Hello,

We sell radio-controlled aircraft under our own brand, mostly to hobby pilots who fly by live video. We'd like you to design an 860 mm span flying wing for us, sold fully equipped except for the pack and the hand-held radio. We expect to sell 6,000 a year.

One person throws it from the hand and lands it on its belly in grass. It has to go whole into our carry case, which is 950 x 430 x 120 mm inside, with the propeller turned level. It should weigh less than 800 g ready to fly and stand a 5 g pull-up at that weight. Full throttle should draw about 220 W, and gentle flying should last at least 8 minutes.

Some things are fixed. Our pack is 3S, 11.1 V, 1800 mAh, 92 x 30 x 23 mm and 145 g, with an XT60 plug. The pilot camera is 19 mm square, the video antenna has an SMA thread, and the main circuit board must use the 30.5 mm square hole pattern, so that owners can fit other boards. Some owners will also carry an action camera of up to 100 g. We want lights that show the wing's shape at dusk.

Owners change the pack in the field without tools. They should be able to change a motor with small hand tools and without cutting or soldering anything on the airframe.

We aim to pay about 140 euros ex works. The maker moulds bead foam and assembles by hand with simple jigs. It has one grade of foam, 150 g per litre, and warns us that sections under 3 mm may not fill.

Please tell us what you'd propose.

Regards

---

I start with the loads. At the 800 g limit, 5 g means 0.8 × 9.81 × 5 = 39 N of lift, or 20 N a wing. The wings give about 2 × 300 × 214 mm and the pod 174 × 223 mm, together 0.167 m². At 800 g and a lift coefficient of 0.8, that stalls at about 10 m/s: a firm throw, but possible.

The case is longer than the span, so the wings needn't come off. Plug-in wings would need sockets, catches and a connector for every wing lead, all of which cost money and hand work. I glue the wings on for good. The winglets stop at 100 mm above the ground, inside the case's 120.

**Motor behind, weight in front**

A motor in the nose would help the balance, but its blades would turn in the pilot camera's picture and meet the ground first. I put it at the tail, in a cutout between the wings. The 152 mm propeller turns 22 mm behind the pod, where the cutout is 100 mm to each side, so its tips clear the foam by 24 mm. A 5 inch propeller would need a fifth more ideal power for the same thrust. Uncapped, the 6 x 4 one takes 20 A from the pack: 11.1 × 20 = 222 W. I estimate 7 N of thrust, or 6.5 N under the power board's cap. The motor is rated for 27 A and its speed controller for 30 A.

The price is balance. Foam of 150 g/L is heavy, and most of it lies behind the balance point. I therefore core out the pod, wings and underside panels, leaving walls of about 3.25 mm and ribs of 3.4 mm. The pack lies crosswise against a plywood bulkhead, as far forward as it goes. That still isn't enough, so eight 10 g steel weights stand ahead of the bulkhead, 111 mm in front of the balance point. A longer nose could do their work, but the pack would have to move forward by up to 80 × 111 / 145 = 61 mm, and the case has only 45 mm to spare in all. An owner who fits a 100 g action camera leaves the weights out. All eight equal 80 × 111 / 96 = 93 g on the camera's deck, so with a lighter camera some must stay in. The camera stands on a plywood deck in the nose cap, which is pared down to it along moulded knife lines.

**Stiffness in foam wings**

The main spar is a bought carbon tube, 6 mm outside, 5 inside and 470 long. If it carries a wing alone, with the 20 N acting 150 mm outboard of the root, the moment is 3 N m. Its section modulus is 11 mm³, which gives about 270 MPa; I allow 500. A 4 mm tube with a 2 mm bore has 5.9 mm³ and would reach 500, so that size serves only as the second, forward joiner. The spar ends 235 mm from the centre. Beyond it the foam shell works with a 4 x 1 mm carbon strip behind the leading edge.

Each wing is moulded open from below, and a glued panel closes it over spars, wires and hollows. This avoids drilling long holes and threading leads. A bay under each wing, behind a screwed ABS cover, holds the receiver on the right and the video transmitter on the left, far apart. The antenna's jack is clamped in a plywood plate, because foam can't hold a nut. LED strips lie in grooves under the leading edges.

**Thrust into the pod**

Screws don't hold in foam either. The motor sits on a 2 mm phenolic plate, and two M2 screws hold that on a 3 mm plywood firewall. Two plywood cheeks run forward from the firewall, and the main spar passes through both, so it pins the motor box and shares the thrust with the foam that the firewall bears on. All the plywood is flat and laser-cut: at 140 euros I don't want injection tools for brackets that a sheet can give.

**A hinge without a thin web**

A moulded foam hinge is the cheapest idea. But at 3 mm thick and even 5 mm long, a 30° bend strains its surface by 1.5 × 0.52 / 5 = 16 %, and it would fight the servo. Separate pin hinges mean many slots to cut and glue by hand. I choose PET film: a 20 mm tape on top, 0.05 thick, and a bought lining in the V-gap below. The two meet at the hinge, so neither can easily peel. The bevels open 40° in all, against 34° of downward travel.

Each elevon has its own 9 g servo. Stalled, it gives 0.15 N m; on an 8 mm arm that is 19 N in the rod, and on the 11 mm horn 0.2 N m. As top speed in level flight I take the propeller's pitch speed at 20,000 rpm, its loaded speed without the cap, 0.102 × 20,000 / 60 = 34 m/s; a dive can exceed it. There the air's pressure is about 710 Pa. Over the whole elevon, 0.0107 m², acting at half its chord, it needs 0.14 N m, which the servo can hold only briefly. In a dive it would stall at about 34 × √(0.2 / 0.14) = 41 m/s, so a dive limit or a stronger servo is to be settled before release. The 1.5 mm steel rod buckles at 45 N. Horn and backing are moulded nylon, since 12,000 of each a year pay for small tools, and a phenolic plate spreads the horn's load over the foam.

**Opening it at the field**

The hatch lifts off by an ABS tab. Four magnet pairs of 6 N hold it with 24 N; full air pressure over its 0.02 m² at 34 m/s would pull 14 N. Under it a plywood tray carries the power board on the 30.5 mm pattern, the lights' board and the speed controller. A strap holds the pack to a bridge in the tray. Air enters at belly slots, and leaves through louvres in the hatch and slots under the tail.

Every lead is plugged. The 5 V and 12 V plugs don't fit each other, and the lights' supply has a fourth, empty way so that it can't be swapped with a servo. At full throttle the pack gives about 20 A through a 30 A fuse.

For assembly, each elevon and wing is finished on the bench. The motor box, tray and bulkhead go into the pod, then the spars, then the wings. The motor follows from behind, with its plug passed through the tunnel, and the nose cap, propeller, pack and hatch come last. To change a motor, the owner unplugs it under the hatch and takes out two screws, then moves the plate and propeller to the new motor, which must come with an MR30 plug.

**Check against the brief**

- Span 860 mm: met.
- Case: met, at 860 x 385 x 100 mm with the blades level, against 950 x 430 x 120 inside.
- Under 800 g: to be weighed. My budget is 615 g, but with this foam and the trim weights I estimate 704 g, or 724 with the action camera. The budget is missed, the limit probably not.
- 5 g: the spar holds by calculation; the foam outboard of it is to be load-tested.
- 220 W: met by a cap, to be measured. Uncapped, the motor alone would take 222 W on paper; with the electronics the pack's 22 A would make 244 W, and 20 A from a full one at 12.6 V would be 252 W. The power board therefore has a current sensor and caps the throttle at 220 W from the pack. That leaves the motor 220 - 22 = 198 W, and the thrust falls to about 7 × (198 / 222)^(2/3) = 6.5 N.
- 8 minutes: to be tested. Using 80 % of the pack allows 10.8 A on average.
- Pack, camera, antenna and board pattern: met, with room for a pack of 104 x 35 x 27 mm, an XT60 socket, a 19.1 mm camera seat, an SMA jack and four holes 30.5 mm apart.
- Action camera: there is a deck for it; the balance with it is to be tested.
- Lights: fitted; how well they show at dusk is to be tested.
- Hand launch: to be tested. The propeller is behind the hand, so the throttle opens only after release. The power board has an accelerometer and holds the motor off until it has felt the throw and the hand is clear; the delay is to be tested, and so is a swing without release, which mustn't start it. Any board that an owner fits instead must do the same.
- Belly landing: missed. The skids protect the pod, but a blade that stops upright reaches 53 mm below them, and the motor has no brake. The propeller is cheap and held by one nut. It must become a folding one, and the speed controller must brake it, so that the blades lie back before touchdown; its hub and hinges are to be worked out, and thrust and strength at 20,000 rpm are to be tested. What it weighs more than the fixed one must be added to the trim weights too, whose pockets have room for two more.
- Pack and motor changes: met.
- Foam of 3 mm: missed at the wing roots and in the nose, met on paper elsewhere, to be confirmed by moulding trials. Where wing and pod meet, the main spar's seat leaves 18.75 - 16.25 = 2.5 mm of foam below it and 27.55 - 24.85 = 2.7 mm above. Both must become thicker there, by about 1.5 mm in all. In the nose, the front corner of each weight pocket comes within 15.2 - 12.5 = 2.7 mm of the camera's window, or 2.6 mm square to it; the window must become 0.5 mm narrower on each side. At the camera deck's front edge the knife line's floor is 49.3 mm up and the deck's top 45.5: 3.8 mm upright, or 3.5 mm square to the slope. A deck 3 mm higher would leave under 1 mm. The winglet's trailing edge is 3 mm. The elevon's stiffener is 2 mm high, so that 24.7 - 0.5 - 20.9 = 3.3 mm remains under the horn plate; a 3 mm one would leave 2.3 mm. The lower one has only (2 / 3)³ = 0.3 of its stiffness, and the elevon may bend and twist more, so it is to be tested at full speed.
- 140 euros: not costed; bought parts, moulding and hand work are to be priced before release. Taped hinges, flat plywood and glued wings serve it.

Balance is tight too: I estimate 128 mm behind the nose, 9 % of the mean chord ahead of the neutral point, so it needs checking on the marks under the wings. The right wing mirrors the left and so has an antenna hole it doesn't use.

The model that follows still has the fixed propeller, the thin roots and the thin corners in the nose. It can't be released without the folding one, its brake and 3 mm of foam round the spar and beside the window.

design.py (build123d, millimetres) builds the pieces and their assembly, and ends with product, the parts list, where each made piece names the folder of its shop programs. Its other words: bodies: what moves as one, the first standing still; joins: how the copies of a body hold; joints: a tree, each at 0 in the pose drawn; holds_by: the pair that keeps a setting, or hand, or load; loose: taken away before the rest moves; loops: pins that close a linkage; cables: drawn only; order: each copy with the way it comes from, and how far; show: about six seconds of the product at work; slings: cloth or cord fast to two bodies; yearly: how many are made in a year; spec: the ratings, loads, sizes and flows of such a product; drives: what moves each axis; tools: tool points with their payload; balances: it walks, flies, swims or balances. Part 1 of 3:

FILE: design.py
"""FPV flying wing of moulded EPP foam: pod, two wings with elevons and winglets, pusher propeller."""

import functools
import math

from build123d import *

# x runs to the right wing, y from the pod's tail face to the nose, z up from the skids.


def sin(degrees):
    return math.sin(math.radians(degrees))


def cos(degrees):
    return math.cos(math.radians(degrees))


def tan(degrees):
    return math.tan(math.radians(degrees))


PLY, THIN_PLY = 3, 1.5  # ribs, bulkhead and motor box; tray, deck and the tab's plate
GLUE = 0.05  # bond line round a seat
DRAFT = 1.5  # foam pockets

# Wing
ROOT_X, TIP_X = 87, 387
ROOT_LEAD_Y = 193
LEAD_SWEEP, HINGE_SWEEP = 30, 16
LEAD_Z, LEAD_R = 21.5, 3  # centre and radius of the leading edge
FLANK, FLANK_UP, FLANK_DOWN = 10, 15, 10  # flats behind the radius, under the skin: width and angles
CREST = 0.28  # thickest place, as a share of the chord
CREST_Z, KEEL_Z = (34, 30), (13, 15)  # top and underside there, at root and tip
FLAT_AHEAD = 12  # top and underside are plane from this far ahead of the hinge
TOP_SLOPE, UNDER_SLOPE = 2.5, 3
CUTOUT_X, CUTOUT_ANGLE, CUTOUT_R = 94.5, 15, 6
SKIN_T, SKIN_FROM_X, SKIN_LENGTH = 0.1, 110, 312

# Elevon. Its frame stands on the hinge at the horn: u outboard along the hinge, v forward, w up.
HORN_X, HORN_Y, HINGE_Z = 193.5, -56, 25
ELEVON_CHORD, TRAIL_T = 37.5, 3
HINGE_GAP, HINGE_LAND, HINGE_BEVEL = 1, 1.5, 20
ELEVON_GAP = 2  # at its outer end
HINGE_T = TRAIL_T + ELEVON_CHORD * (tan(TOP_SLOPE) + tan(UNDER_SLOPE))

# Winglet
WINGLET_X = TIP_X + PLY
WINGLET_Z, WINGLET_R, WINGLET_LEAN = 22, 15, 19  # its middle surface: height at the root, bend radius, lean from upright
# way along that surface, leading edge y, trailing edge y, thickness on the inner and on the outer side
WINGLET_BEND = math.radians(90 - WINGLET_LEAN) * WINGLET_R
WINGLET_ROWS = [(0, 18, -151, 8, 7), (WINGLET_BEND / 4, 16, -152, 7.8, 6.9), (WINGLET_BEND / 2, 13, -153, 7.5, 6.7), (WINGLET_BEND * 3 / 4, 9, -154, 7.1, 6.5), (WINGLET_BEND, 4, -154.5, 6.8, 6.2), (93, -95, -163, 2.3, 2.3)]
WINGLET_TOP = [(-78, 95.5), (-103, 100), (-141, 100), (-165, 92)]  # y, z
WINGLET_TRAIL_T = 3

# Pod. A row is y, the crown's z, then x and z of the centre panel's edge, shoulder, knee, foot, chine and belly.
POD_LENGTH = 223
POD_ROWS = [
    (-5, 31, (36, 29.5), (50, 29), (57, 27.5), (64, 25), (66, 17), (58, 14.5)),
    (20, 38, (35, 35), (56, 33.5), (66, 30), (74, 27), (78, 16), (66, 10.5)),
    (45, 45.5, (33, 42), (63, 39), (72, 32.5), (80, 29.5), (82, 15), (69, 7.5)),
    (70, 53, (31, 49.5), (63, 44.5), (72, 34), (81, 31.5), (83, 14.5), (71, 6.5)),
    (95, 61, (30, 57), (61, 51), (72, 35), (81, 32.5), (83, 14.5), (72, 6)),
    (120, 65, (30, 61), (59, 56), (72, 35), (81, 33), (84, 14.5), (73, 6)),
    (145, 66, (32, 61.5), (60, 57), (72, 34.5), (81, 32), (85, 15), (74, 6)),
    (168, 64, (36, 60), (63, 55), (72, 33), (81, 29), (84, 16.5), (73, 7)),
    (189, 58, (41, 54), (64, 48), (70, 30), (75, 24), (76, 19), (66, 9)),
    (209, 49, (46, 45), (61, 40), (65, 28), (67, 23), (67, 20), (55, 14)),
    (228, 39, (51, 37), (57, 34), (59, 26), (60, 23), (60, 21), (46, 20.5)),
]
PANEL_STEP = 1  # the centre panel lies this much under its neighbours
STUB_X = 50  # the wing's section runs into the pod to here
NOSE_PLAN = [(24, POD_LENGTH), (48, 217.5), (60, 210)]
SKID_X = 37.5
SKID_ROWS = [(62, 6, 7.5), (79, 11, 4), (99, 13, 1.5), (119, 13, 0.2), (139, 13, 0), (159, 13, 0.6), (179, 12, 3.5), (200, 6, 12)]  # y, half width inside the belly, z of the runner
MOTOR_Z = 23
BOSS_W, BOSS_H, BOSS_CORNER, BOSS_LENGTH = 39, 32, 7.5, 47
SEAM_Z = 36  # hatch and nose cap lie on the pod here
HATCH_FRONT_Y, HATCH_REAR_Y, CHEVRON = 170, 30, 20  # the rear edge is a chevron of this angle
SEAM_GAP = 0.4
LOUVRES = [(97, 0), (71, CHEVRON), (48, CHEVRON)]  # y on the centre line, angle
LOUVRE_W, LOUVRE_DEPTH, LOUVRE_RUN, LOUVRE_SLOT = 58, 2.8, 16, (42, 2)
GRIP_X, GRIP_Y, GRIP_Z, GRIP_LENGTH = 63.5, 147, 44, 32  # finger recesses in the hatch's sides
TAB_Y, TAB_W, TAB_T, TAB_R, TAB_TOP_Z = 157, 15, 2, 4, 79  # the hatch's pull tab
TAB_HOLE_D, TAB_HOLE_Z = 6, 72.5
TAB_FOOT_Z, TAB_FOOT = 53.5, (21, 3)
TAB_PLATE = [(12, 11), (50, 4)]  # a quarter of the plate that spreads the tab's pull under the roof
ARC_X, ARC_Y = 35, (158, 165)  # curved seam across the hatch's centre panel: y at its ends and in the middle
TAIL_LINE = [(21, 12.5), (35, 18)]  # seam from the motor's boss across the centre panel

MARKS = [(-15, 182, 221), (20, 182, 221)]  # knife lines on the nose cap for an action camera: x, from y, to y
MARK_Y, MARK_X, MARK_W, MARK_DEPTH = 182, (-45, 37), 1.2, 1
NOSE_LINES_X = (-28, 37)  # upright knife lines in the pod's nose
FACET, FACET_DEPTH = [(62, 187), (49, 213), (59, 207)], 2  # sunk triangles at the nose's corners
WINDOW = [(9, 205), (15, POD_LENGTH + 1)]  # half plan of the camera's window
WINDOW_Z = (23, 37.5)
STRAP_SLOTS_Y, STRAP_SLOT = (131, 167), (22, 3)  # through the belly
NOSE_SLOTS_X, NOSE_SLOT_Y, NOSE_SLOT = (-19, 30), 201, (3, 16)
OUTLET_X, OUTLET_W, OUTLETS = 5, 4, [(11, 35), (40, 58)]  # air outlets under the tail: from y, to y
BAND_Y, BAND_W, BAND_DEPTH = 142, 8, 0.5  # shallow band across the belly
BELLY_LINE_Y = 120  # seam from each skid to the root

FLOOR_Z = 14
TRAY_Z = FLOOR_Z + THIN_PLY
BAY_HALF, BAY_REAR_Y, BAY_FRONT_Y, BAY_R = 55, 34, 204.5, (6, 2)  # its rear wall follows the hatch's chevron; rear and front corners
TRAY_HALF, TRAY_REAR_Y = 53, 57
BULKHEAD_Y, BULKHEAD_Z, BULKHEAD_HALF, BULKHEAD_NOTCH = 197, 15, 59, (45, 23)  # its back and foot; its ends stand in the walls, above notches for air and the camera's lead
NOSE_Y = BULKHEAD_Y + PLY
NOSE_FLOOR_Z = 16.4  # ahead of the bulkhead
TUNNEL = [(PLY, MOTOR_Z, 24.7, 25, 4.5), (40, 22.8, 24, 17.6, 1.2)]  # for the motor box: y, z, width, height, corner
WIRE_WAY_X, WIRE_WAY = 44, [(50.5, 17.7, 27.3), (80, 16.8, 29.4), (107, 16.4, 30)]  # through each root: from x; y, floor, roof
WIRE_WAY_Z = 25
HATCH_WALL = 3.7  # also under the louvres
FOAM_WALL, FOAM_RIB = 3.25, 3.4  # round the hollows
FLOOR_HOLLOW_Z, FLOOR_HOLLOW = 10, ((-19.3, 19.3), (62, 160))  # under the tray: x and y
SIDE_HOLLOWS_X, SIDE_HOLLOWS_Y = (23, 66), [(81.5, 105.5), (118.5, 151.5)]  # beside it, and up through the walls between the magnets
# Hollows that run in from the root: at x, rows of y, floor and roof
ROOT_HOLLOWS = [
    [(ROOT_X + 1, [(22.5, 18.9, 24.9), (47, 17.8, 27)]), (52, [(22.9, 19.3, 24.5), (46.6, 18.2, 26.6)]), (16, [(23.3, 19.7, 24.1), (36, 19, 25.2)])],
    [(ROOT_X + 1, [(118.5, 16, 30.4), (150, 16.9, 29.2), (176, 19.4, 24.7)]), (58.5, [(118.8, 16.3, 30.1), (150, 17.2, 28.9), (175.7, 19.7, 24.4)])],
]
LIP_Y, LIP = 112, (4, 11, 4)  # ribs that centre the hatch in the bay
MAGNET_D, MAGNET_T, MAGNET_X, MAGNETS_Y = 6, 2, 62, (75, 158)  # 6 N a pair
CAP_MAGNETS_AT = [(MAGNET_X, 177), (46, 211.2)]
CAP_TONGUE_X, CAP_TONGUE = 47.5, (13, 4.4, 6)  # two drop in ahead of the bulkhead and stop the cap from sliding
DECK_Z, DECK = 44, (52, 27)  # the action camera's floor: it lies in the cap, on the bulkhead, 3 mm of foam below the knife lines
CAP_ROOF_Y, CAP_ROOF = 186, ([(38, 51.5), (50, 49.8), (55, 47.5)], [(38, 44.3), (50, 43.2), (55.3, 40.5)])  # beside the deck, as x and z: to here, and over the bulkhead
CAMERA_Z, CAMERA_W, CAMERA_T, LENS_D, LENS_L = 30.5, 19, 8, 12, 13  # 19 mm micro pilot camera, its back on the bulkhead
STRAP_W, STRAP_T, BUCKLE = 20, 1.2, (25, 2, 9)
STRAP_BRIDGE_Y, STRAP_WAY_Z = (168.5, 180), 11.5  # the strap runs fore and aft round the pack and this bridge of the tray
PACK_X, PACK, PACK_R = 4, (92, 30, 23), 4  # 3S 1800 mAh, its leads at the left end; there is room for 104 x 35 x 27
PACK_Y = BULKHEAD_Y - STRAP_T - PACK[1] / 2
# Steel weights balance the wing when it flies without its action camera; the two pockets have room for five each
WEIGHT_X, WEIGHT_Z, WEIGHT, WEIGHTS, WEIGHT_POCKET = 27.5, 19.5, (23, 3, 19), 8, (24, 15.5)

# Spars
SPAR_Y, SPAR_Z, SPAR_D, SPAR_BORE, SPAR_HALF = 16, 21.8, 6, 5, 235  # it passes behind the servos
JOINER_Y, JOINER_D, JOINER_BORE, JOINER_HALF = 113, 4, 2, 158
PANEL_Z = 20  # the underside panels are glued to the wings here, and shut the spars in
JOINER_Z = PANEL_Z + JOINER_D / 2
PANEL_AHEAD, PANEL_BEHIND, PANEL_GAP = 32, 28, 0.2  # its edges: ahead of the hinge, behind the leading edge
PANEL_LINE_X, PANEL_R = 256, 15  # its outer seam is a groove: the panel runs on to the tip, over the outer hollows
OUTER_HOLLOWS_X = (260, 312, 367.5)  # ribs
GROOVE_BEHIND, GROOVE_FROM, GROOVE_Z = 18, -4, 18.8  # groove under the leading edge: behind it, start along it, floor
STRIP_W, STRIP_T, STRIP_L, STRIP_LEDS = 5, 1.5, 305, 18  # LED strip, sunk in that groove
STIFFENER, STIFFENER_Z = (1, 4), GROOVE_Z + 0.3  # carbon strip on edge in a slit, clear of the LED strip
CHANNEL_Z, ROOT_CHANNEL = 27.5, 8  # wire channels in the wing
STRIP_WAY_L, STRIP_WAY_Z = 6, JOINER_Z + 1  # the groove runs on past the strip into the channel of its lead: length and roof
SERVO_WAY_X, SERVO_WAY_Y, SERVO_WAY_W = 205, 56.5, 11  # straight from the servo to the bay; its plug passes
TONGUE_Y, TONGUE_Z, TONGUE_W, TONGUE_T, TONGUE_R, TONGUE_L = -32, 22.4, 36, 7, 1, 18  # the winglet's
RIB_WINDOW_Y, RIB_WINDOW = -69, (30, 5)  # in the tip rib
BALANCE_X, BALANCE_Y, BALANCE_D = 174, 99, 9  # raised balance marks under the wings

# Bays under the wings, for the video transmitter and the receiver
WING_BAY_X, WING_BAY_Y, WING_BAY, WING_BAY_R = 122, 85, (47, 43), 3
COVER_Z, COVER_T, COVER_TAB = 14.6, 1, (20, 12)
COVER_SCREWS, COVER_VENTS, COVER_VENT = (40, 36), 5, (26, 2.4)
FRAME_WALL, FRAME_BOSS, FRAME_PILOT = 1.2, 4.8, 1.7
WING_POCKET, WING_POCKET_Z = (43, 39), 28.5
ANTENNA_X, ANTENNA_HOLE, COVER_HOLE, ANTENNA_TOP_Z, CAP_D, CAP_H = 159, 10.5, 8, 90, 32, 15
JACK_Z, JACK_PLATE = 26.3, 24  # the jack is clamped in a plywood plate, glued into the wing from below
SMA_D, SMA_PITCH, SMA_L, SMA_FLATS, SMA_HOLE = 6.35, 0.706, 12, 8, 6.5  # SMA bulkhead jack, thread 1/4-36
SMA_BODY, SMA_NUT_T, PIGTAIL_D = 7, 1.8, 1.8
ANTENNA_NUT_Z, ANTENNA_NUT_H = 33.5, 7  # above the skin, where fingers and a spanner reach it

# Servo: 9 g micro size
SERVO_CL, SERVO_W, SERVO_AX = 22.8, 12.2, 6.1  # case length and width, output from the nearer end
SERVO_UP, SERVO_DOWN = 6.8, 15.9  # case above and below the ears
SERVO_EARS, SERVO_ET, SERVO_HX = 32.3, 2.5, 27.8
SERVO_BOSS, SERVO_BH, SERVO_GEAR = 11.6, 4, 5.6
SERVO_SPLINE, SERVO_TEETH, SERVO_SH = 4.8, 21, 3
ARM_T, ARM_R, ARM_REACH, ARM_HOLE = 1.5, 8, 10.5, 1.55  # the arm is cut short behind the pushrod's hole, which is drilled out
ARM_TOP = SERVO_UP + SERVO_BH + SERVO_SH + 1.2
SERVO_V, SERVO_Z, SERVO_THROW = 101, PANEL_Z + SERVO_W / 2, 45
ARM_SLOT = 30

# Linkage
ROD_D, ROD_U, ROD_BEND_R, ROD_CRANK, ROD_TOE, ROD_TAIL = 1.5, 3.25, 1.5, 4.5, 4.5, 6  # it buckles at 45 N; the servo stalls at 19
ROD_WAY, ROD_PLAY = (4, 40), 0.7  # a shallow trough behind the arm's slot clears the rod where it lies lowest, at full throw
ROD_WAY_Z = SERVO_Z + ARM_R * cos(SERVO_THROW) - ROD_D / 2 - ROD_PLAY
ARM_U = ROD_U - ROD_CRANK / 2
SERVO_U = ARM_U + ARM_T / 2 - ARM_TOP
EYE_V, EYE_Z, EYE_R, EYE_D = -2, 35.8, 2.6, 2.45  # the eye is drilled
HORN_T, HORN_V, HORN_BASE, HORN_BASE_T, HORN_PEG = 2, -13.5, 13, 2.2, 6
BACKING_T = 1.2
HORN_PLATE, HORN_PLATE_T = (99, 22), 0.5
ELEVON_STRIP_V, ELEVON_STRIP, ELEVON_SPAN = -7, (1, 2), (-88, 195)  # carbon strip; from u, to u
TAPE_W, TAPE_T = 20, 0.05  # film on top and a lining in the gap below, cemented to primed foam, in place of a thin foam web
LINING_W = 22  # off the roll
STOPPER_D, STOPPER_L, STOPPER_PIN = 5, 6, 2.4
ROD_RISE = math.atan2(SERVO_Z + ARM_R - EYE_Z, SERVO_V - EYE_V)
ROD_REACH = math.hypot(SERVO_Z + ARM_R - EYE_Z, SERVO_V - EYE_V)

# Motor: 2205 outrunner, four M3 on a 16 x 19 cross, M5 shaft
MOTOR_D, MOTOR_H, MOTOR_BASE, MOTOR_DEEP = 27.9, 17.2, 25.6, 3
MOTOR_STATOR, MOTOR_STACK, MOTOR_SHAFT, MOTOR_STUD, MOTOR_SEAT = 22, 5, 5, 14, 11
MOTOR_HOLES = [(r * cos(a), r * sin(a)) for r, a in ((8, 45), (9.5, 135), (8, 225), (9.5, 315))]
MOTOR_PLATE_T, MOTOR_OPENING = 2, 7
M3_CLEAR, M3_LASER, M2_LASER = 3.2, 3.4, 2.4  # clearance holes, drilled and laser-cut
MOUNT_X, NUT_SLOT = 16.2, (38.4, 4.4, 5)  # two M2 screws hold the plate on the firewall; room for their nuts
PHASE_R, PHASE_D, PHASE_NOTCH = 10, 1.6, 6.4  # the three leads lie in an open notch above the shaft
FIREWALL_OPENING = (20, 23)  # clears the motor's screws and passes its plug
CHEEK_X, CHEEK_L, CHEEK_H, CHEEK_TAB = 9, 28, 15, 6
PLY_PLAY = 0.3
ESC_AT, ESC = (45, 85), (16, 30, 7)  # on the tray, in the air that passes through the bay

# Propeller, 6 x 4 inch. A row is the radius, the chord and the thickness.
PROP_PITCH, PROP_STEEPEST, HUB_D, HUB_T, HUB_BORE = 102, 30, 14, 6, 5.1
PROP_ROWS = [(4, 8, 3), (13, 12, 2.5), (22, 14.5, 2), (31, 15, 1.7), (40, 14.2, 1.5), (49, 13, 1.3), (58, 11.4, 1.2), (67, 9.2, 1.1), (76, 5.5, 1)]
PROP_EDGE = 0.3  # the trailing edge; the leading edge is round
WASHER_T = 1

# Boards and plugs
BOARD_T = 1.6
POWER_Y, POWER_BOARD, STACK, STANDOFF = 87, (68, 40), 30.5, 8  # flight controller pattern 30.5 x 30.5, M3
POWER_Z = TRAY_Z + STANDOFF
LED_BOARD_AT, LED_BOARD = (-45, 84), (18, 52)
# JST series: pitch; the socket's width, length over its pins and height; the plug's width and length over its pins; mated height
JST = {"XH": (2.5, 5.75, 4.9, 7, 4.1, 3.2, 9.8), "PH": (2, 4.5, 3.9, 6, 2.9, 2.4, 8)}
PLUG_TIGHT = 0.04  # plugs grip in their sockets
# x, y, series and ways. 5 V is on XH and 12 V on PH, which don't fit each other; the lights' supply has a fourth, empty way, so that it can't be swapped with a servo's lead
POWER_SOCKETS = {"right servo": (30, -13.5, "XH", 3), "receiver": (30, 0, "XH", 5), "camera": (30, 13.5, "PH", 3), "left servo": (-30, -13.5, "XH", 3),
                 "video": (-30, 0, "PH", 3), "lights": (-30, 12.5, "XH", 4), "throttle": (-3, -15.3, "XH", 2)}
LED_SOCKETS = {"supply": (4, 18.5, "XH", 4), "left strip": (-4, 19, "XH", 3), "right strip": (4, 6, "XH", 3)}
# AMASS connectors: width, height, socket's length, plug's grip, depth of mating, keying corner, pitch of the pins
XT60, XT30, MR30 = (15.5, 8.2, 14.3, 10, 7.5, 2.5, 7.2), (10.2, 5.2, 9, 7, 5, 1.5, 5), (13.4, 5.3, 12, 9, 5, 1.5, 3.5)
XT60_Y, XT30_AT, MR30_AT = 9, (22.8, 13.2), (33, 61)  # the sockets' backs: the pack's and the speed controller's on the board, the motor's on the tray
XT60_PINS_Y, XT_PIN = XT60_Y - 2.15, 2.7


def lead_y(x):
    return ROOT_LEAD_Y - (x - ROOT_X) * tan(LEAD_SWEEP)


def hinge_y(x):
    return HORN_Y - (x - HORN_X) * tan(HINGE_SWEEP)


def top_z(v):
    """The plane rear part of the wing's top, v ahead of the hinge."""
    return HINGE_Z + v * tan(TOP_SLOPE)


def under_z(v):
    return HINGE_Z - HINGE_T - v * tan(UNDER_SLOPE)


HINGE = Location((HORN_X, HORN_Y, 0), (0, 0, -HINGE_SWEEP))  # u, v, z on the right wing
LEAD = Location((SKIN_FROM_X, lead_y(SKIN_FROM_X), 0), (0, 0, -LEAD_SWEEP))  # x along the right leading edge, y forward
ACROSS_HINGE = Plane(HINGE * Plane.YZ.location)


def both(points):
    """A closed outline from its right half."""
    return [*points, *[(-x, y) for x, y in reversed(points) if x]]


def outline(points, plane=Plane.XY, radius=0):
    """A polygon on a plane, facing the way the plane does."""
    turn = sum(a[0] * b[1] - b[0] * a[1] for a, b in zip(points, [*points[1:], points[0]]))
    with BuildSketch(plane) as sketch:
        Polygon(*(points if turn > 0 else points[::-1]), align=None)
        if radius:
            fillet(sketch.vertices(), radius)
    return sketch.sketch


def aerofoil(x):
    """The wing's section at x: a round nose between two flats, a crest and a keel, and a plane wedge to the trailing edge."""
    share = (x - ROOT_X) / (TIP_X - ROOT_X)
    lead, trail, flat = lead_y(x), hinge_y(x) - ELEVON_CHORD / cos(HINGE_SWEEP), hinge_y(x) + FLAT_AHEAD / cos(HINGE_SWEEP)
    crest = lead - CREST * (lead - trail)
    behind = lambda n, z: (lead - n / cos(LEAD_SWEEP), z)
    with BuildSketch(Plane.YZ.offset(x)) as section:
        with BuildLine():
            noses, trails = [], []
            for angle, side, (root, tip), rear in ((FLANK_UP, 1, CREST_Z, top_z), (FLANK_DOWN, -1, KEEL_Z, under_z)):
                n, z, peak = LEAD_R * (1 - sin(angle)), LEAD_Z + side * LEAD_R * cos(angle), root + share * (tip - root)
                flank = lambda way: behind(n + way * cos(angle), z + side * way * sin(angle))
                rise = 0.6 * abs(peak - flank(FLANK)[1]) / sin(angle)
                run = crest - flat
                noses.append(flank(0))
                trails.append((trail, rear(-ELEVON_CHORD)))
                Line(flank(0), flank(FLANK))
                Bezier(flank(FLANK), flank(FLANK + rise), (crest + 0.4 * (flank(FLANK)[0] - crest), peak), (crest, peak))
                Bezier((crest, peak), (crest - 0.4 * run, peak), (flat + 0.25 * run, rear(FLAT_AHEAD + 0.25 * run * cos(HINGE_SWEEP))), (flat, rear(FLAT_AHEAD)))
                Line((flat, rear(FLAT_AHEAD)), trails[-1])
            half, tilt = (FLANK_UP + FLANK_DOWN) / 2, (FLANK_UP - FLANK_DOWN) / 2
            apex = behind(LEAD_R - LEAD_R / sin(half) * cos(tilt), LEAD_Z - LEAD_R / sin(half) * sin(tilt))
            Bezier(noses[0], apex, noses[1], weights=[1, sin(half), 1])
            Line(*trails)
        make_face()
    return section.sketch


@functools.cache
def wing_form(start=ROOT_X, end=TIP_X):
    with BuildPart() as form:
        loft([aerofoil(start), aerofoil(end)], ruled=True)
    return form.part


def cutout():
    """Plan of the right half of the propeller's cutout."""
    deep = 120
    with BuildSketch() as plan:
        Polygon((0, 0), (0, -deep), (CUTOUT_X + deep * tan(CUTOUT_ANGLE), -deep), (CUTOUT_X, 0), align=None)
        fillet(plan.vertices().group_by(Axis.Y)[-1].sort_by(Axis.X)[-1], CUTOUT_R)
    return plan.sketch


def hinge_face(side):
    """The land and bevel of the wing (1) or the elevon (-1) at the hinge, from above the top to under the underside, as v and z."""
    v, land, deep = side * HINGE_GAP / 2, HINGE_Z - HINGE_LAND, 12
    return [(v, HINGE_Z + deep), (v, land), (v + side * deep * tan(HINGE_BEVEL), land - deep)]


@functools.cache
def wing_skin():
    """The right wing without its elevon."""
    edge = hinge_face(1)
    with BuildPart() as wing:
        add(wing_form())
        extrude(outline([*edge, (-60, edge[-1][1]), (-60, edge[0][1])], ACROSS_HINGE), amount=300, both=True, mode=Mode.SUBTRACT)
        extrude(cutout(), amount=50, dir=(0, 0, 1), mode=Mode.SUBTRACT)
    return wing.part


@functools.cache
def elevon_skin():
    top, land, low = hinge_face(-1)
    heel = land[0] - (land[1] - under_z(0)) * tan(HINGE_BEVEL)
    section = [(top[0], top_z(top[0])), land, (heel, under_z(heel)), (-ELEVON_CHORD, under_z(-ELEVON_CHORD)), (-ELEVON_CHORD, top_z(-ELEVON_CHORD))]
    with BuildPart() as elevon:
        extrude(outline(section, ACROSS_HINGE), amount=250, both=True)
        extrude(elevon_plan(), amount=50, mode=Mode.INTERSECT)
    return elevon.part


def elevon_plan():
    deep = 170
    return outline([(CUTOUT_X, 0), (CUTOUT_X + deep * tan(CUTOUT_ANGLE), -deep), (TIP_X - ELEVON_GAP, -deep), (TIP_X - ELEVON_GAP, 0)])


def winglet_plane(way):
    """The plane across the winglet's middle surface at a way along it: x forward, y toward the inner side."""
    angle = min(math.degrees(way / WINGLET_R), 90 - WINGLET_LEAN)
    straight = way - math.radians(angle) * WINGLET_R
    at = (WINGLET_X + WINGLET_R * sin(angle) + straight * cos(angle), 0, WINGLET_Z + WINGLET_R * (1 - cos(angle)) + straight * sin(angle))
    return Plane(at, x_dir=(0, 1, 0), z_dir=(cos(angle), 0, sin(angle)))


def winglet_section(way, lead, trail, inner, outer):
    shape = [(0.75, 0.33), (0.5, 0.76), (CREST, 1), (0.1, 0.7), (0.025, 0.3)]  # share of the chord, share of the swell over the trailing edge's thickness
    edge = WINGLET_TRAIL_T / 2
    side = lambda thick, sign: [(trail, sign * edge), *[(lead - at * (lead - trail), sign * (edge + swell * (thick - edge))) for at, swell in shape]]
    steps = [0, 25, 50, 72, 90, 98]
    with BuildSketch(winglet_plane(way)) as section:
        with BuildLine():
            points = [*side(inner, 1), (lead, 0), *side(outer, -1)[::-1]]
            add(Edge.make_spline([Vector(p) for p in points], parameters=[*steps, 105, *[210 - s for s in steps[::-1]]]))
            Line(points[-1], points[0])
        make_face()
    return section.sketch


@functools.cache
def winglet_skin():
    with BuildPart() as winglet:
        loft([winglet_section(*row) for row in WINGLET_ROWS[:-1]])
        loft([winglet_section(*row) for row in WINGLET_ROWS[-2:]], ruled=True)
        extrude(outline([*WINGLET_TOP, (WINGLET_TOP[-1][0], 110), (WINGLET_TOP[0][0], 110)], Plane.YZ.offset(WINGLET_X)), amount=60, mode=Mode.SUBTRACT)
    return winglet.part


def across(y):
    """The plane across the pod at y, as x and z; it faces aft."""
    return Plane.XZ.offset(-y)


def pod_section(y, crown, panel, shoulder, knee, foot, chine, belly):
    return outline(both([(0, crown), panel, (panel[0] + PANEL_STEP, panel[1] + PANEL_STEP), shoulder, knee, foot, chine, belly]), across(y))


def pod_top(x, y):
    """Height of the pod's top between its shoulders."""
    a, b = next((a, b) for a, b in zip(POD_ROWS, POD_ROWS[1:]) if y <= b[0])

    def height(row):
        (x0, z0), (x1, z1) = ((0, row[1]), row[2]) if x <= row[2][0] else ((row[2][0], row[2][1] + PANEL_STEP), row[3])
        return z0 + (z1 - z0) * (x - x0) / (x1 - x0)

    return height(a) + (height(b) - height(a)) * (y - a[0]) / (b[0] - a[0])


def octagon(width, height, corner, plane):
    w, h = width / 2, height / 2
    return outline(both([(w - corner, h), (w, h - corner), (w, corner - h), (w - corner, -h)]), plane)


def on_thrust_line(y, z=MOTOR_Z):
    return Plane((0, y, z), x_dir=(1, 0, 0), z_dir=(0, -1, 0))


def skid_section(y, half, runner):
    top = FLOOR_Z + 1
    pull = runner - (top - runner) / 3
    with BuildSketch(across(y)) as section:
        with BuildLine():
            Bezier((SKID_X - half, top), (SKID_X - half * 0.15, pull), (SKID_X + half * 0.15, pull), (SKID_X + half, top))
            Line((SKID_X + half, top), (SKID_X - half, top))
        make_face()
    return section.sketch


@functools.cache
def body_form():
    """The faceted body between tail face and nose."""
    (x0, y0), (x1, y1) = NOSE_PLAN[-1], (ROOT_X + 10, lead_y(ROOT_X + 10) + 6)
    with BuildPart() as body:
        loft([pod_section(*row) for row in POD_ROWS])
        extrude(outline(both([*NOSE_PLAN, (x1, y1), (x1, 0)])), amount=80, mode=Mode.INTERSECT)
    return body.part


@functools.cache
def pod_skin():
    """The body with its wing stubs, skids and motor boss."""
    with BuildPart() as side:
        add(wing_form(STUB_X, ROOT_X))
        extrude(outline([(0, 0), (ROOT_X + 5, 0), (ROOT_X + 5, -100), (0, -100)]), amount=50, mode=Mode.SUBTRACT)
    with BuildPart() as skid:
        loft([skid_section(*row) for row in SKID_ROWS])
    with BuildPart() as pod:
        add(body_form())
        for half in (side.part, skid.part):
            add(half)
            add(half.mirror(Plane.YZ))
        loft([octagon(BOSS_W, BOSS_H, BOSS_CORNER, on_thrust_line(0)), octagon(BOSS_W - 7, BOSS_H, BOSS_CORNER - 1, on_thrust_line(BOSS_LENGTH))], ruled=True)
    return pod.part


def chevron(y, angle, half):
    """A line across the pod that runs forward from y on the centre line."""
    return [(-half, y + half * tan(angle)), (0, y), (half, y + half * tan(angle))]


def louvre(y, angle):
    """The wedge behind one step of the hatch's rear slope."""
    def wedge(x, depth):
        step = y + abs(x) * tan(angle)
        foot, tail = pod_top(abs(x), step) - depth, pod_top(abs(x), step - LOUVRE_RUN) + 0.5
        return outline([(step, foot), (step + 0.3, foot + 8), (step - LOUVRE_RUN, foot + 8), (step - LOUVRE_RUN, tail)], Plane.YZ.offset(x))

    with BuildPart() as cut:
        loft([wedge(-LOUVRE_W / 2, LOUVRE_DEPTH / 3), wedge(0, LOUVRE_DEPTH), wedge(LOUVRE_W / 2, LOUVRE_DEPTH / 3)], ruled=True)
    return cut.part


def pad(x, y, size, z, radius=0, frame=Location()):
    """A level rectangle about x and y at height z."""
    with BuildSketch(Plane(frame * Pos(x, y, z))) as sketch:
        RectangleRounded(*size, radius) if radius else Rectangle(*size)
    return sketch.sketch


def slot(x, y, size, z):
    """A level slot with round ends, size along x and y."""
    with BuildSketch(Plane(Pos(x, y, z))) as sketch:
        SlotOverall(max(size), min(size), rotation=0 if size[0] > size[1] else 90)
    return sketch.sketch


def arch(plane, middle, z, diameter, down=12):
    """Section of a groove for a rod, open downward."""
    with BuildSketch(plane) as sketch:
        with Locations((middle, z)):
            Circle(diameter / 2 + GLUE)
            Rectangle(diameter + 2 * GLUE, down, align=(Align.CENTER, Align.MAX))
    return sketch.sketch


def bore(y, z, diameter, start, end):
    """The glued seat of a spar, along x."""
    with BuildPart() as seat:
        with BuildSketch(Plane.YZ.offset(start)):
            with Locations((y, z)):
                Circle(diameter / 2 + GLUE)
        extrude(amount=end - start)
    return seat.part


def between(x, y, z, radius=0):
    """A level rectangle between two values of x and two of y."""
    return pad(sum(x) / 2, sum(y) / 2, (x[1] - x[0], y[1] - y[0]), z, radius)


def seam(*points):
    """A groove in the body's top along a line, or an arc through three points, in plan."""
    with BuildLine() as path:
        ThreePointArc(*points) if len(points) == 3 else Line(*points)
    with BuildPart() as groove:
        with BuildSketch(Plane.XY.offset(MOTOR_Z + 5)):
            SlotArc(path.wire(), MARK_W)
        extrude(amount=45)
        add(Pos(0, 0, -MARK_DEPTH) * body_form(), mode=Mode.SUBTRACT)
    return groove.part


MAGNETS = [(side * MAGNET_X, y) for y in MAGNETS_Y for side in (1, -1)]
CAP_MAGNETS = [(side * x, y) for x, y in CAP_MAGNETS_AT for side in (1, -1)]
MOUNT_HOLES = [(MOUNT_X, 0), (-MOUNT_X, 0)]
STACK_HOLES = [(a * STACK / 2, b * STACK / 2) for a in (-1, 1) for b in (-1, 1)]


# ---- Pod, hatch and nose cap


def tunnel(past=PLY):
    """The way for the motor box from the tail face to the bay, the firewall's seat and the room for its nuts."""
    with BuildPart() as way:
        loft([octagon(*row[2:], on_thrust_line(*row[:2])) for row in TUNNEL], ruled=True)
        with BuildSketch(on_thrust_line(PLY)):
            Rectangle(BOSS_W + PLY_PLAY, BOSS_H + 2)
        extrude(amount=past)
        with BuildSketch(on_thrust_line(PLY)):
            Rectangle(*NUT_SLOT[:2])
        extrude(amount=-NUT_SLOT[2])
    return way.part


def between_heights(rows, x):
    """A section at x from rows of y, floor and roof."""
    return outline([*[(y, floor) for y, floor, _ in rows], *[(y, roof) for y, _, roof in reversed(rows)]], Plane.YZ.offset(x))


def root_bores():
    """Spar bores, wire way and hollows in the right root."""
    end = ROOT_X + 1
    with BuildPart() as bores:
        add(bore(SPAR_Y, SPAR_Z, SPAR_D, CHEEK_X + PLY, end))
        add(bore(JOINER_Y, JOINER_Z, JOINER_D, BAY_HALF - 1, end))
        extrude(between_heights(WIRE_WAY, end), amount=WIRE_WAY_X - end, taper=0.5)
        for hollow in ROOT_HOLLOWS:
            loft([between_heights(rows, x) for x, rows in hollow], ruled=True)
    return bores.part


def window_plan(z):
    return outline(both(WINDOW), Plane.XY.offset(z))


def camera_seat(z):
    return pad(0, NOSE_Y + CAMERA_T / 2, (CAMERA_W + 2 * GLUE, CAMERA_T + 2 * GLUE), z)


def weight_pockets(z):
    return [pad(side * WEIGHT_X, NOSE_Y + WEIGHT_POCKET[1] / 2, WEIGHT_POCKET, z).face() for side in (1, -1)]


def side_hollows(z):
    return [between(sorted(side * x for x in SIDE_HOLLOWS_X), y, z, 5).face() for y in SIDE_HOLLOWS_Y for side in (1, -1)]


def bay_plan(z, grow=0):
    rear = chevron(BAY_REAR_Y - grow, CHEVRON, BAY_HALF + grow)
    with BuildSketch(Plane.XY.offset(z)) as plan:
        Polygon(*rear, (BAY_HALF + grow, BAY_FRONT_Y), (-BAY_HALF - grow, BAY_FRONT_Y), align=None)
        fillet(plan.vertices().group_by(Axis.Y)[1], BAY_R[0])
        fillet(plan.vertices().group_by(Axis.Y)[-1], BAY_R[1])
    return plan.sketch


@functools.cache
def pod_rooms():
    """All that is sunk into the pod from above."""
    deep, strap_rear = SEAM_Z, STRAP_SLOTS_Y[1] - STRAP_SLOT[1]
    strap_way = [(strap_rear, FLOOR_Z + 1), (strap_rear, STRAP_WAY_Z), (STRAP_BRIDGE_Y[1], STRAP_WAY_Z), (BULKHEAD_Y - 1, FLOOR_Z - 0.3), (BULKHEAD_Y - 1, FLOOR_Z + 1)]
    with BuildPart() as rooms:
        extrude(bay_plan(FLOOR_Z), amount=deep, taper=-DRAFT)
        for y, z in ((BULKHEAD_Y, BULKHEAD_Z), (NOSE_Y, NOSE_FLOOR_Z)):  # the floor steps up with the belly
            extrude(between((-ROOT_X, ROOT_X), (y, POD_LENGTH), z), amount=-z, mode=Mode.SUBTRACT)
        extrude(between((-BULKHEAD_HALF - GLUE, BULKHEAD_HALF + GLUE), (BULKHEAD_Y - GLUE, NOSE_Y + GLUE), BULKHEAD_NOTCH[1]), amount=deep)
        extrude(weight_pockets(WEIGHT_Z), amount=deep, taper=-1)
        extrude(camera_seat(CAMERA_Z - CAMERA_W / 2), amount=deep)
        extrude(outline(both([(WINDOW[0][0], WINDOW[0][1] - 1), WINDOW[1]]), Plane.XY.offset(WINDOW_Z[0])), amount=deep)
        extrude([between(*FLOOR_HOLLOW, FLOOR_HOLLOW_Z, 4).face(), *side_hollows(FLOOR_HOLLOW_Z)], amount=deep, taper=-1)
        extrude(outline(strap_way, Plane.YZ), amount=STRAP_W / 2 + 2, both=True)
    return rooms.part


def belly_band(y, width):
    """A shallow band from each skid over the belly and the chine."""
    (chine_x, chine_z), (belly_x, belly_z) = min(POD_ROWS, key=lambda row: abs(row[0] - y))[6:]
    start, end, floor = SKID_X + 10, ROOT_X - 8, belly_z + BAND_DEPTH
    edge = [(end, 0), (end, floor + (end - belly_x) * (chine_z - belly_z) / (chine_x - belly_x)), (belly_x, floor), (start, floor), (start, 0)]
    with BuildPart() as band:
        extrude(outline(edge, across(y)), amount=width / 2, both=True)
        mirror(about=Plane.YZ)
    return band.part


@functools.cache
def make_pod():
    (x0, y0), (x1, y1) = NOSE_PLAN[:2]
    with BuildPart() as pod:
        add(pod_skin())
        add(belly_band(BAND_Y, BAND_W), mode=Mode.SUBTRACT)
        extrude(pad(0, BAND_Y, (2 * SKID_X - 20, BAND_W), 0), amount=POD_ROWS[6][7][1] + BAND_DEPTH, mode=Mode.SUBTRACT)
        add(belly_band(BELLY_LINE_Y, MARK_W), mode=Mode.SUBTRACT)
        for side in (1, -1):
            add(seam(*[(side * x, y) for x, y in TAIL_LINE]), mode=Mode.SUBTRACT)
        for x in NOSE_LINES_X:
            extrude(pad(x, y0 + (y1 - y0) * (abs(x) - x0) / (x1 - x0), (MARK_W, 2 * MARK_DEPTH), LEAD_Z), amount=SEAM_Z - LEAD_Z, taper=-0.5, mode=Mode.SUBTRACT)
        extrude(outline([*chevron(HATCH_REAR_Y, CHEVRON, 80), (80, 240), (-80, 240)], Plane.XY.offset(SEAM_Z)), amount=40, mode=Mode.SUBTRACT)  # seat of hatch and nose cap
        add(pod_rooms(), mode=Mode.SUBTRACT)
        add(tunnel(), mode=Mode.SUBTRACT)
        add(root_bores(), mode=Mode.SUBTRACT)
        add(root_bores().mirror(Plane.YZ), mode=Mode.SUBTRACT)
        with Locations(*[(x, y, SEAM_Z) for x, y in MAGNETS + CAP_MAGNETS]):
            Cylinder(MAGNET_D / 2 + GLUE, 2 * MAGNET_T, mode=Mode.SUBTRACT)
        for y in STRAP_SLOTS_Y:
            extrude(slot(0, y, STRAP_SLOT, FLOOR_Z + 1), amount=-FLOOR_Z, taper=-DRAFT, mode=Mode.SUBTRACT)
        for x in NOSE_SLOTS_X:
            extrude(slot(x, NOSE_SLOT_Y, NOSE_SLOT, WEIGHT_Z + 0.5), amount=-WEIGHT_Z, taper=-1, mode=Mode.SUBTRACT)
        for start, end in OUTLETS:
            for side in (1, -1):
                extrude(slot(side * OUTLET_X, (start + end) / 2, (OUTLET_W, end - start), FLOOR_Z + 1), amount=-FLOOR_Z, taper=-DRAFT, mode=Mode.SUBTRACT)
    return pod.part


def tab_plate_plan(z):
    return outline(both([*[(x, TAB_Y + y) for x, y in TAB_PLATE], *[(x, TAB_Y - y) for x, y in TAB_PLATE[::-1]]]), Plane.XY.offset(z), 2)


@functools.cache
def headroom():
    """The hollow under the hatch, round a flat seat for the tab's plate."""
    sections = []
    for y, crown, panel, *_ in POD_ROWS[1:9]:
        sunk = LOUVRE_DEPTH if y < LOUVRES[0][0] else 0
        half = [(0, crown - HATCH_WALL - sunk), (panel[0], panel[1] - HATCH_WALL - sunk / 4), (BAY_HALF, pod_top(BAY_HALF, y) - HATCH_WALL), (BAY_HALF + 1, MOTOR_Z)]
        sections.append(outline(both(half), across(y)))
    with BuildPart() as room:
        loft(sections)
        extrude(Pos(0, HATCH_WALL + 1) * bay_plan(SEAM_Z - 1, 2), amount=40, taper=1, mode=Mode.INTERSECT)
        extrude(tab_plate_plan(TAB_FOOT_Z + THIN_PLY), amount=12, taper=-5, mode=Mode.SUBTRACT)
    return room.part


@functools.cache
def make_hatch():
    rear, front = chevron(HATCH_REAR_Y + SEAM_GAP, CHEVRON, 80), HATCH_FRONT_Y - SEAM_GAP / 2
    lip_x = BAY_HALF - LIP[0] / 2
    with BuildPart() as hatch:
        extrude(outline([*rear, (80, front), (-80, front)], Plane.XY.offset(SEAM_Z)), amount=40, taper=1)
        add(body_form(), mode=Mode.INTERSECT)
        add(headroom(), mode=Mode.SUBTRACT)
        for y, angle in LOUVRES:
            add(louvre(y, angle), mode=Mode.SUBTRACT)
            ahead, behind = (chevron(y - way, angle, LOUVRE_SLOT[0] / 2) for way in (0.3, 0.3 + LOUVRE_SLOT[1]))
            extrude(outline([*ahead, *behind[::-1]] if angle else [*ahead[::2], *behind[::-2]], Plane.XY.offset(SEAM_Z - 1)), amount=40, mode=Mode.SUBTRACT)
        for side in (1, -1):
            extrude(pad(side * (GRIP_X + 8), GRIP_Y, (16, GRIP_LENGTH), GRIP_Z, 6), amount=20, taper=-5, mode=Mode.SUBTRACT)
            extrude(pad(side * (lip_x + 1), LIP_Y, (LIP[0] + 2, LIP[1]), SEAM_Z), amount=pod_top(BAY_HALF, LIP_Y) - SEAM_Z - 2.8)
            extrude(pad(side * lip_x, LIP_Y, LIP[:2], SEAM_Z), amount=-LIP[2], taper=5)
        with Locations(*[(x, y, SEAM_Z) for x, y in MAGNETS]):
            Cylinder(MAGNET_D / 2 + GLUE, 2 * MAGNET_T, mode=Mode.SUBTRACT)
        extrude(pad(0, TAB_Y, (TAB_T + 2 * GLUE, TAB_W + 0.2), SEAM_Z), amount=40, mode=Mode.SUBTRACT)
        add(seam((-ARC_X, ARC_Y[0]), (0, ARC_Y[1]), (ARC_X, ARC_Y[0])), mode=Mode.SUBTRACT)
    return hatch.part


def knife_line(a, b):
    """A shallow groove in the nose cap from a to b, in plan."""
    way = Vector(b[0] - a[0], b[1] - a[1]).normalized()
    sections = []
    for x, y in (a, b):
        floor = pod_top(abs(x), y) - MARK_DEPTH
        sections.append(outline(both([(MARK_W / 2, 0), (MARK_W / 2 + 0.3, 8)]), Plane((x, y, floor), x_dir=(-way.Y, way.X, 0), z_dir=way)))
    with BuildPart() as line:
        loft(sections, ruled=True)
    return line.part


def cap_hollows():
    """Under the nose cap: room for the pack, the deck and the bulkhead, and seats for the camera, the weights and the magnets."""
    section = lambda y, roof: outline(both([(DECK[0] / 2 + GLUE, DECK_Z + THIN_PLY), *roof, (BAY_HALF + 0.7, SEAM_Z - 1)]), across(y))
    with BuildPart() as hollows:
        loft([section(HATCH_FRONT_Y - 1, CAP_ROOF[0]), section(CAP_ROOF_Y, CAP_ROOF[0]), section(NOSE_Y + 0.2, CAP_ROOF[1])], ruled=True)
        extrude(weight_pockets(SEAM_Z), amount=WEIGHT_Z + WEIGHT[2] + 0.5 - SEAM_Z)
        extrude(camera_seat(SEAM_Z), amount=CAMERA_Z + CAMERA_W / 2 + GLUE - SEAM_Z)
        with Locations(*[(x, y, SEAM_Z) for x, y in CAP_MAGNETS]):
            Cylinder(MAGNET_D / 2 + GLUE, 2 * MAGNET_T)
    return hollows.part


@functools.cache
def make_nose_cap():
    rear = HATCH_FRONT_Y + SEAM_GAP / 2
    corners = [Vector(x, y, pod_top(x, y) - FACET_DEPTH) for x, y in FACET]
    with BuildPart() as facet:
        extrude(Face(Wire.make_polygon(corners)), amount=10, dir=(0, 0, 1))
    with BuildPart() as cap:
        extrude(outline(both([(80, rear), (80, 240)]), Plane.XY.offset(SEAM_Z)), amount=40, taper=1)
        add(body_form(), mode=Mode.INTERSECT)
        add(cap_hollows(), mode=Mode.SUBTRACT)
        for side in (1, -1):
            extrude(pad(side * CAP_TONGUE_X, NOSE_Y + 0.4 + CAP_TONGUE[1] / 2, CAP_TONGUE[:2], SEAM_Z, 1), amount=-CAP_TONGUE[2], taper=3)
        extrude(window_plan(SEAM_Z), amount=WINDOW_Z[1] - SEAM_Z, mode=Mode.SUBTRACT)
        add(facet.part, mode=Mode.SUBTRACT)
        add(facet.part.mirror(Plane.YZ), mode=Mode.SUBTRACT)
        for x in MARK_X:
            add(knife_line((0, MARK_Y), (x, MARK_Y)), mode=Mode.SUBTRACT)
        for x, start, end in MARKS:
            add(knife_line((x, start), (x, end)), mode=Mode.SUBTRACT)
    return cap.part


def make_pull_tab():
    half, foot, top = TAB_W / 2, TAB_FOOT[0] / 2, TAB_TOP_Z - TAB_FOOT_Z
    with BuildPart() as tab:
        with BuildSketch() as shape:
            add(outline(both([(half, top), (half, 0), (foot, 0), (foot, -TAB_FOOT[1])])))
            fillet(shape.vertices().group_by(Axis.Y)[-1], TAB_R)
            fillet(shape.vertices().group_by(Axis.Y)[0], 1)
            with Locations((0, TAB_HOLE_Z - TAB_FOOT_Z)):
                Circle(TAB_HOLE_D / 2, mode=Mode.SUBTRACT)
        extrude(amount=TAB_T)
    return tab.part


def make_tab_plate():
    """The tab's foot bears on it, and it on the hatch's roof."""
    with BuildPart() as plate:
        extrude(tab_plate_plan(0), amount=THIN_PLY)
        extrude(pad(0, TAB_Y, (TAB_T + PLY_PLAY, TAB_W + PLY_PLAY), 0), amount=THIN_PLY, mode=Mode.SUBTRACT)
    return plate.part


def make_bulkhead():
    """Flat: y is the aircraft's z. It stops the pack, backs the pilot camera and carries the deck and the weights."""
    (notch_x, notch_z), wall = BULKHEAD_NOTCH, BAY_HALF - 0.2
    shoulder = [(min(x, wall), z - 0.5) for x, z in CAP_ROOF[1]]
    with BuildPart() as bulkhead:
        extrude(outline(both([(DECK[0] / 2, DECK_Z), *shoulder, (wall, SEAM_Z - 0.3), (BULKHEAD_HALF, SEAM_Z - 0.3), (BULKHEAD_HALF, notch_z), (notch_x, notch_z), (notch_x, BULKHEAD_Z)])), amount=PLY)
    return bulkhead.part


def make_camera_deck():
    """The owner pares the cap down to it between the knife lines, and tapes the action camera on."""
    with BuildPart() as deck:
        extrude(pad(0, 0, DECK, 0, 2), amount=THIN_PLY)
    return deck.part


# ---- Wings


def panel_rear(x):
    return hinge_y(x) + PANEL_AHEAD


def panel_front(x):
    return lead_y(x) - PANEL_BEHIND


def panel_plan(inset):
    """Plan of the right underside panel."""
    ends = (ROOT_X - 5, TIP_X + 5)
    return outline([*[(x, panel_rear(x) + inset) for x in ends], *[(x, panel_front(x) - inset) for x in ends[::-1]]])


def panel_line():
    """The groove across the right panel, which turns into its rear edge."""
    x, inboard = PANEL_LINE_X, PANEL_LINE_X - 2 * PANEL_R
    with BuildLine() as path:
        FilletPolyline((x, panel_front(x) + 2), (x, panel_rear(x) + 0.5), (inboard, panel_rear(inboard) - 1.5), radius=PANEL_R)
    with BuildPart() as groove:
        with BuildSketch():
            SlotArc(path.wire(), MARK_W)
        extrude(amount=PANEL_Z)
        add(Pos(0, 0, 0.2) * wing_form(), mode=Mode.SUBTRACT)  # shallow, as the panel's rear edge is little over 3 mm
    return groove.part


def spar_seat():
    return bore(SPAR_Y, SPAR_Z, SPAR_D, ROOT_X - 3, SPAR_HALF + 1)


def tongue_section(grow=0):
    with BuildSketch(Plane.YZ.offset(WINGLET_X)) as section:
        with Locations((TONGUE_Y, TONGUE_Z)):
            RectangleRounded(TONGUE_W + 2 * grow, TONGUE_T + 2 * grow, TONGUE_R + grow)
    return section.sketch


def tongue_socket():
    """It lies between wing and panel."""
    with BuildPart() as socket:
        extrude(tongue_section(GLUE), amount=-TONGUE_L - 0.5, taper=1)
    return socket.part

def servo_pocket():
    """The right servo's case, ears, gear cover and the swing of its arm and pushrod."""
    middle, play = SERVO_V + SERVO_AX - SERVO_CL / 2, 2 * GLUE
    with BuildPart() as pocket:
        for u0, u1, v, length in ((-SERVO_DOWN, SERVO_UP, middle, SERVO_CL + play), (-0.2, SERVO_ET + 0.2, middle, SERVO_EARS + 0.6), (SERVO_UP, ARM_TOP + 4, SERVO_V, ARM_SLOT)):
            extrude(pad(SERVO_U + (u0 + u1) / 2, v, (u1 - u0 + play, length), PANEL_Z - 1, frame=HINGE), amount=20)
        extrude(pad(ROD_U, SERVO_V - ROD_WAY[1] / 2, ROD_WAY, ROD_WAY_Z, frame=HINGE), amount=5)
    return pocket.part


def wing_channels():
    """What the underside of the right wing is hollowed by: panel seat, spar grooves, bay, the jack plate's seat and wire ways."""
    up = lambda top: top - PANEL_Z + 1
    led_x = (LEAD * Pos(GROOVE_FROM - STRIP_WAY_L, -GROOVE_BEHIND)).position
    along_lead = lambda width, extra: pad(GROOVE_FROM + STRIP_L / 2, -GROOVE_BEHIND, (STRIP_L + extra, width), 0, frame=LEAD)
    run = (SERVO_WAY_Y, JOINER_Y + 14)
    with BuildPart() as channels:
        extrude(panel_plan(0), amount=PANEL_Z)
        add(tongue_socket())
        extrude(arch(Plane.YZ.offset(ROOT_X - 5), SPAR_Y, SPAR_Z, SPAR_D), amount=SPAR_HALF + 6 - ROOT_X)
        extrude(arch(Plane.YZ.offset(ROOT_X - 5), JOINER_Y, JOINER_Z, JOINER_D), amount=JOINER_HALF + 6 - ROOT_X)
        extrude(pad(WING_BAY_X, WING_BAY_Y, WING_POCKET, PANEL_Z - 1, 1.5), amount=up(WING_POCKET_Z), taper=DRAFT)
        extrude(pad((ROOT_X + ANTENNA_X) / 2, WING_BAY_Y, (ANTENNA_X - ROOT_X, COVER_TAB[1]), PANEL_Z - 1), amount=up(WING_POCKET_Z - 1), taper=DRAFT)
        extrude(pad(ANTENNA_X, WING_BAY_Y, (JACK_PLATE + 0.5, JACK_PLATE + 0.5), PANEL_Z - 1), amount=up(JACK_Z + PLY), taper=1)
        extrude(pad((ROOT_X - 1 + SERVO_WAY_X) / 2, SERVO_WAY_Y, (SERVO_WAY_X - ROOT_X + 1, SERVO_WAY_W), PANEL_Z - 1), amount=up(CHANNEL_Z), taper=1)
        extrude(between((ROOT_X - 1, ROOT_X + ROOT_CHANNEL + 1), run, PANEL_Z - 1), amount=up(CHANNEL_Z), taper=DRAFT)
        extrude(pad(led_x.X, (run[1] + led_x.Y) / 2, (4, led_x.Y - run[1] + 6), 0), amount=STRIP_WAY_Z)
        extrude(pad(GROOVE_FROM - STRIP_WAY_L / 2, -GROOVE_BEHIND, (STRIP_WAY_L, STRIP_W + 0.4), 0, frame=LEAD), amount=STRIP_WAY_Z)
        extrude(along_lead(STRIP_W + 0.4, 2), amount=GROOVE_Z)
        extrude(along_lead(STIFFENER[0] + 2 * GLUE, 1), amount=STIFFENER_Z + STIFFENER[1])
    return channels.part


@functools.cache
def wing_hollows(way):
    """Hollows between ribs, up into the wing (1) or down into the panel (-1)."""
    rib, half = FOAM_RIB, FOAM_RIB / 2
    rear, front = (lambda x: panel_rear(x) + rib + 0.3), (lambda x: panel_front(x) - rib - 0.7)
    middle = lambda x, side: (rear(x) + front(x)) / 2 + side * (half + 0.2)
    behind, ahead = (SPAR_Y + side * (SPAR_D / 2 + rib) for side in (-1, 1))
    root, end, joiner = ROOT_X + rib, PANEL_LINE_X - rib, JOINER_Y + JOINER_D / 2 + rib
    bay, jack, beyond = WING_BAY_Y - WING_BAY[1] / 2 - rib, WING_BAY_Y - JACK_PLATE / 2 - rib - 0.2, ANTENNA_X + JACK_PLATE / 2 + rib + 0.2
    inner, servo = WING_BAY_X + WING_BAY[0] / 2, 231  # where the ribs beside the bay and beyond the servo begin
    first, second, last = OUTER_HOLLOWS_X
    cells = [
        [(102, rear(102)), (beyond - rib, rear(beyond - rib)), (beyond - rib, behind), (102, behind)],
        [(beyond, rear(beyond)), (end - PANEL_R, rear(end - PANEL_R)), (end, rear(end) + PANEL_R), (end, behind), (beyond, behind)],
        [(root, ahead), (inner, ahead), (inner, bay), (root, bay)],
        [(inner + rib, ahead), (182.5, ahead), (189.5, 48), (189.5, bay + 1), (servo, bay + 1), (servo, front(servo)), (beyond, front(beyond)), (beyond, jack), (inner + rib, jack)],
        [(226, ahead), (end, ahead), (end, front(end)), (servo + rib, front(servo + rib)), (servo + rib + 1, 56)],
        [(100, joiner), (150, joiner), (150, front(150)), (100, front(100))],
        *[[(a, edge(a)), (b, edge(b)), (b, middle(b, side)), (a, middle(a, side))] for a, b in ((first, second - half), (second + half, last)) for edge, side in ((rear, -1), (front, 1))],
    ]
    with BuildPart() as hollows:
        extrude([outline(cell, Plane.XY.offset(PANEL_Z - way), 1.5).face() for cell in cells], amount=14 * way, taper=1)
        add(Pos(0, 0, -way * FOAM_WALL) * wing_form(), mode=Mode.INTERSECT)
    return hollows.part


@functools.cache
def make_right_wing():
    with BuildPart() as wing:
        add(wing_skin())
        add(wing_channels(), mode=Mode.SUBTRACT)
        add(wing_hollows(1), mode=Mode.SUBTRACT)
        add(servo_pocket(), mode=Mode.SUBTRACT)
        with Locations((ANTENNA_X, WING_BAY_Y, CHANNEL_Z)):
            Cylinder(ANTENNA_HOLE / 2, 14, mode=Mode.SUBTRACT)
    return wing.part


def make_left_wing():
    return mirror(make_right_wing(), Plane.YZ)


def cover_plan(grow=0, plane=Plane.XY):
    with BuildSketch(plane) as plan:
        RectangleRounded(WING_BAY[0] + 2 * grow, WING_BAY[1] + 2 * grow, WING_BAY_R + grow)
        with Locations((WING_BAY[0] / 2, 0)):
            RectangleRounded(2 * (COVER_TAB[0] + grow), COVER_TAB[1] + 2 * grow, 2 + grow)
        fillet(plan.vertices().filter_by(lambda v: abs(v.X - WING_BAY[0] / 2 - grow) < 0.01 and abs(v.Y) < COVER_TAB[1]), 1 - grow)
    return plan.sketch


@functools.cache
def make_right_panel():
    with BuildPart() as panel:
        extrude(panel_plan(PANEL_GAP), amount=PANEL_Z)
        add(wing_form(), mode=Mode.INTERSECT)
        add(wing_hollows(-1), mode=Mode.SUBTRACT)
        add(panel_line(), mode=Mode.SUBTRACT)
        add(tongue_socket(), mode=Mode.SUBTRACT)
        add(spar_seat(), mode=Mode.SUBTRACT)
        extrude(cover_plan(0.1, Plane(Pos(WING_BAY_X, WING_BAY_Y))), amount=PANEL_Z + 1, mode=Mode.SUBTRACT)
        with Locations((BALANCE_X, BALANCE_Y, KEEL_Z[0])):
            Cone(BALANCE_D / 4, BALANCE_D * 0.75, 3, align=(Align.CENTER, Align.CENTER, Align.MIN))
    return panel.part


def make_left_panel():
    return mirror(make_right_panel(), Plane.YZ)


def on_top(v):
    """The top of the right elevon at the horn, v ahead of the hinge."""
    return HINGE * Pos(0, v, top_z(v)) * Rot(TOP_SLOPE, 0, 0)


PEG_V = HORN_V - 0.5
STRIP_FOOT_Z = under_z(ELEVON_STRIP_V)


@functools.cache
def make_right_elevon():
    with BuildPart() as elevon:
        add(elevon_skin())
        extrude(pad(0, -HORN_PLATE[1] / 2, (HORN_PLATE[0] + 0.4, HORN_PLATE[1] + HINGE_GAP + 0.4), -HORN_PLATE_T, frame=on_top(0)), amount=2, mode=Mode.SUBTRACT)
        extrude(pad(0, PEG_V, (HORN_T + 0.2, HORN_PEG + 0.4), 0, frame=HINGE), amount=40, mode=Mode.SUBTRACT)
        extrude(pad(sum(ELEVON_SPAN) / 2, ELEVON_STRIP_V, (ELEVON_SPAN[1] - ELEVON_SPAN[0] - 6, ELEVON_STRIP[0] + 2 * GLUE), 0, frame=HINGE), amount=STRIP_FOOT_Z + ELEVON_STRIP[1] + 0.1, mode=Mode.SUBTRACT)
    return elevon.part


def make_left_elevon():
    return mirror(make_right_elevon(), Plane.YZ)


@functools.cache
def make_right_winglet():
    start, end = hinge_y(WINGLET_X) - HINGE_GAP, WINGLET_ROWS[0][2] + 8  # it ends where the winglet is thick enough
    heel = [(start, top_z(-HINGE_GAP) - 0.3), (start, under_z(-HINGE_GAP) + 0.8), (end, WINGLET_Z - WINGLET_TRAIL_T / 2 - 0.15), (end, WINGLET_Z + WINGLET_TRAIL_T / 2 + 0.15)]
    with BuildPart() as winglet:
        add(winglet_skin())
        extrude(tongue_section(), amount=-TONGUE_L, taper=1)
        extrude(outline(heel, Plane.YZ.offset(WINGLET_X)), amount=-PLY, taper=2)  # closes the gap behind the tip rib
    return winglet.part


def make_left_winglet():
    return mirror(make_right_winglet(), Plane.YZ)


def make_tip_rib():
    """Flat: x is the aircraft's y, y its z."""
    with BuildPart() as rib:
        with BuildSketch():
            add(Plane.YZ.offset(TIP_X + PLY / 2).to_local_coords(aerofoil(TIP_X + PLY / 2).face()))
            with Locations((hinge_y(TIP_X) + HINGE_GAP / 2, 0)):
                Rectangle(100, 100, align=(Align.MAX, Align.CENTER), mode=Mode.SUBTRACT)
            with Locations((TONGUE_Y, TONGUE_Z)):
                RectangleRounded(TONGUE_W + 0.2, TONGUE_T + 0.2, TONGUE_R + 0.1, mode=Mode.SUBTRACT)
            with Locations((RIB_WINDOW_Y, WINGLET_Z)):
                SlotOverall(*RIB_WINDOW, mode=Mode.SUBTRACT)
        extrude(amount=PLY)
    return rib.part


SKIN_BEND = 180 - FLANK_UP - FLANK_DOWN


def make_edge_skin():
    """A film bent round the leading edge, which runs along y; x points forward along its middle."""
    half = (FLANK_UP + FLANK_DOWN) / 2
    with BuildPart() as skin:
        with BuildSketch(Plane.XZ):
            with BuildLine():
                tips = []
                for r in (LEAD_R, LEAD_R + SKIN_T):
                    x, z = r * sin(half), r * cos(half)
                    tips.append((x - FLANK * cos(half), z + FLANK * sin(half)))
                    ThreePointArc((x, z), (r, 0), (x, -z))
                    for side in (1, -1):
                        Line((x, side * z), (tips[-1][0], side * tips[-1][1]))
                for side in (1, -1):
                    Line(*[(x, side * z) for x, z in tips])
            make_face()
        extrude(amount=SKIN_LENGTH / 2, both=True)
    return skin.part


def make_hinge_tape():
    with BuildPart() as tape:
        extrude(pad(0, 0, (TAPE_W, ELEVON_SPAN[1] - ELEVON_SPAN[0]), 0, 1), amount=TAPE_T)
    return tape.part
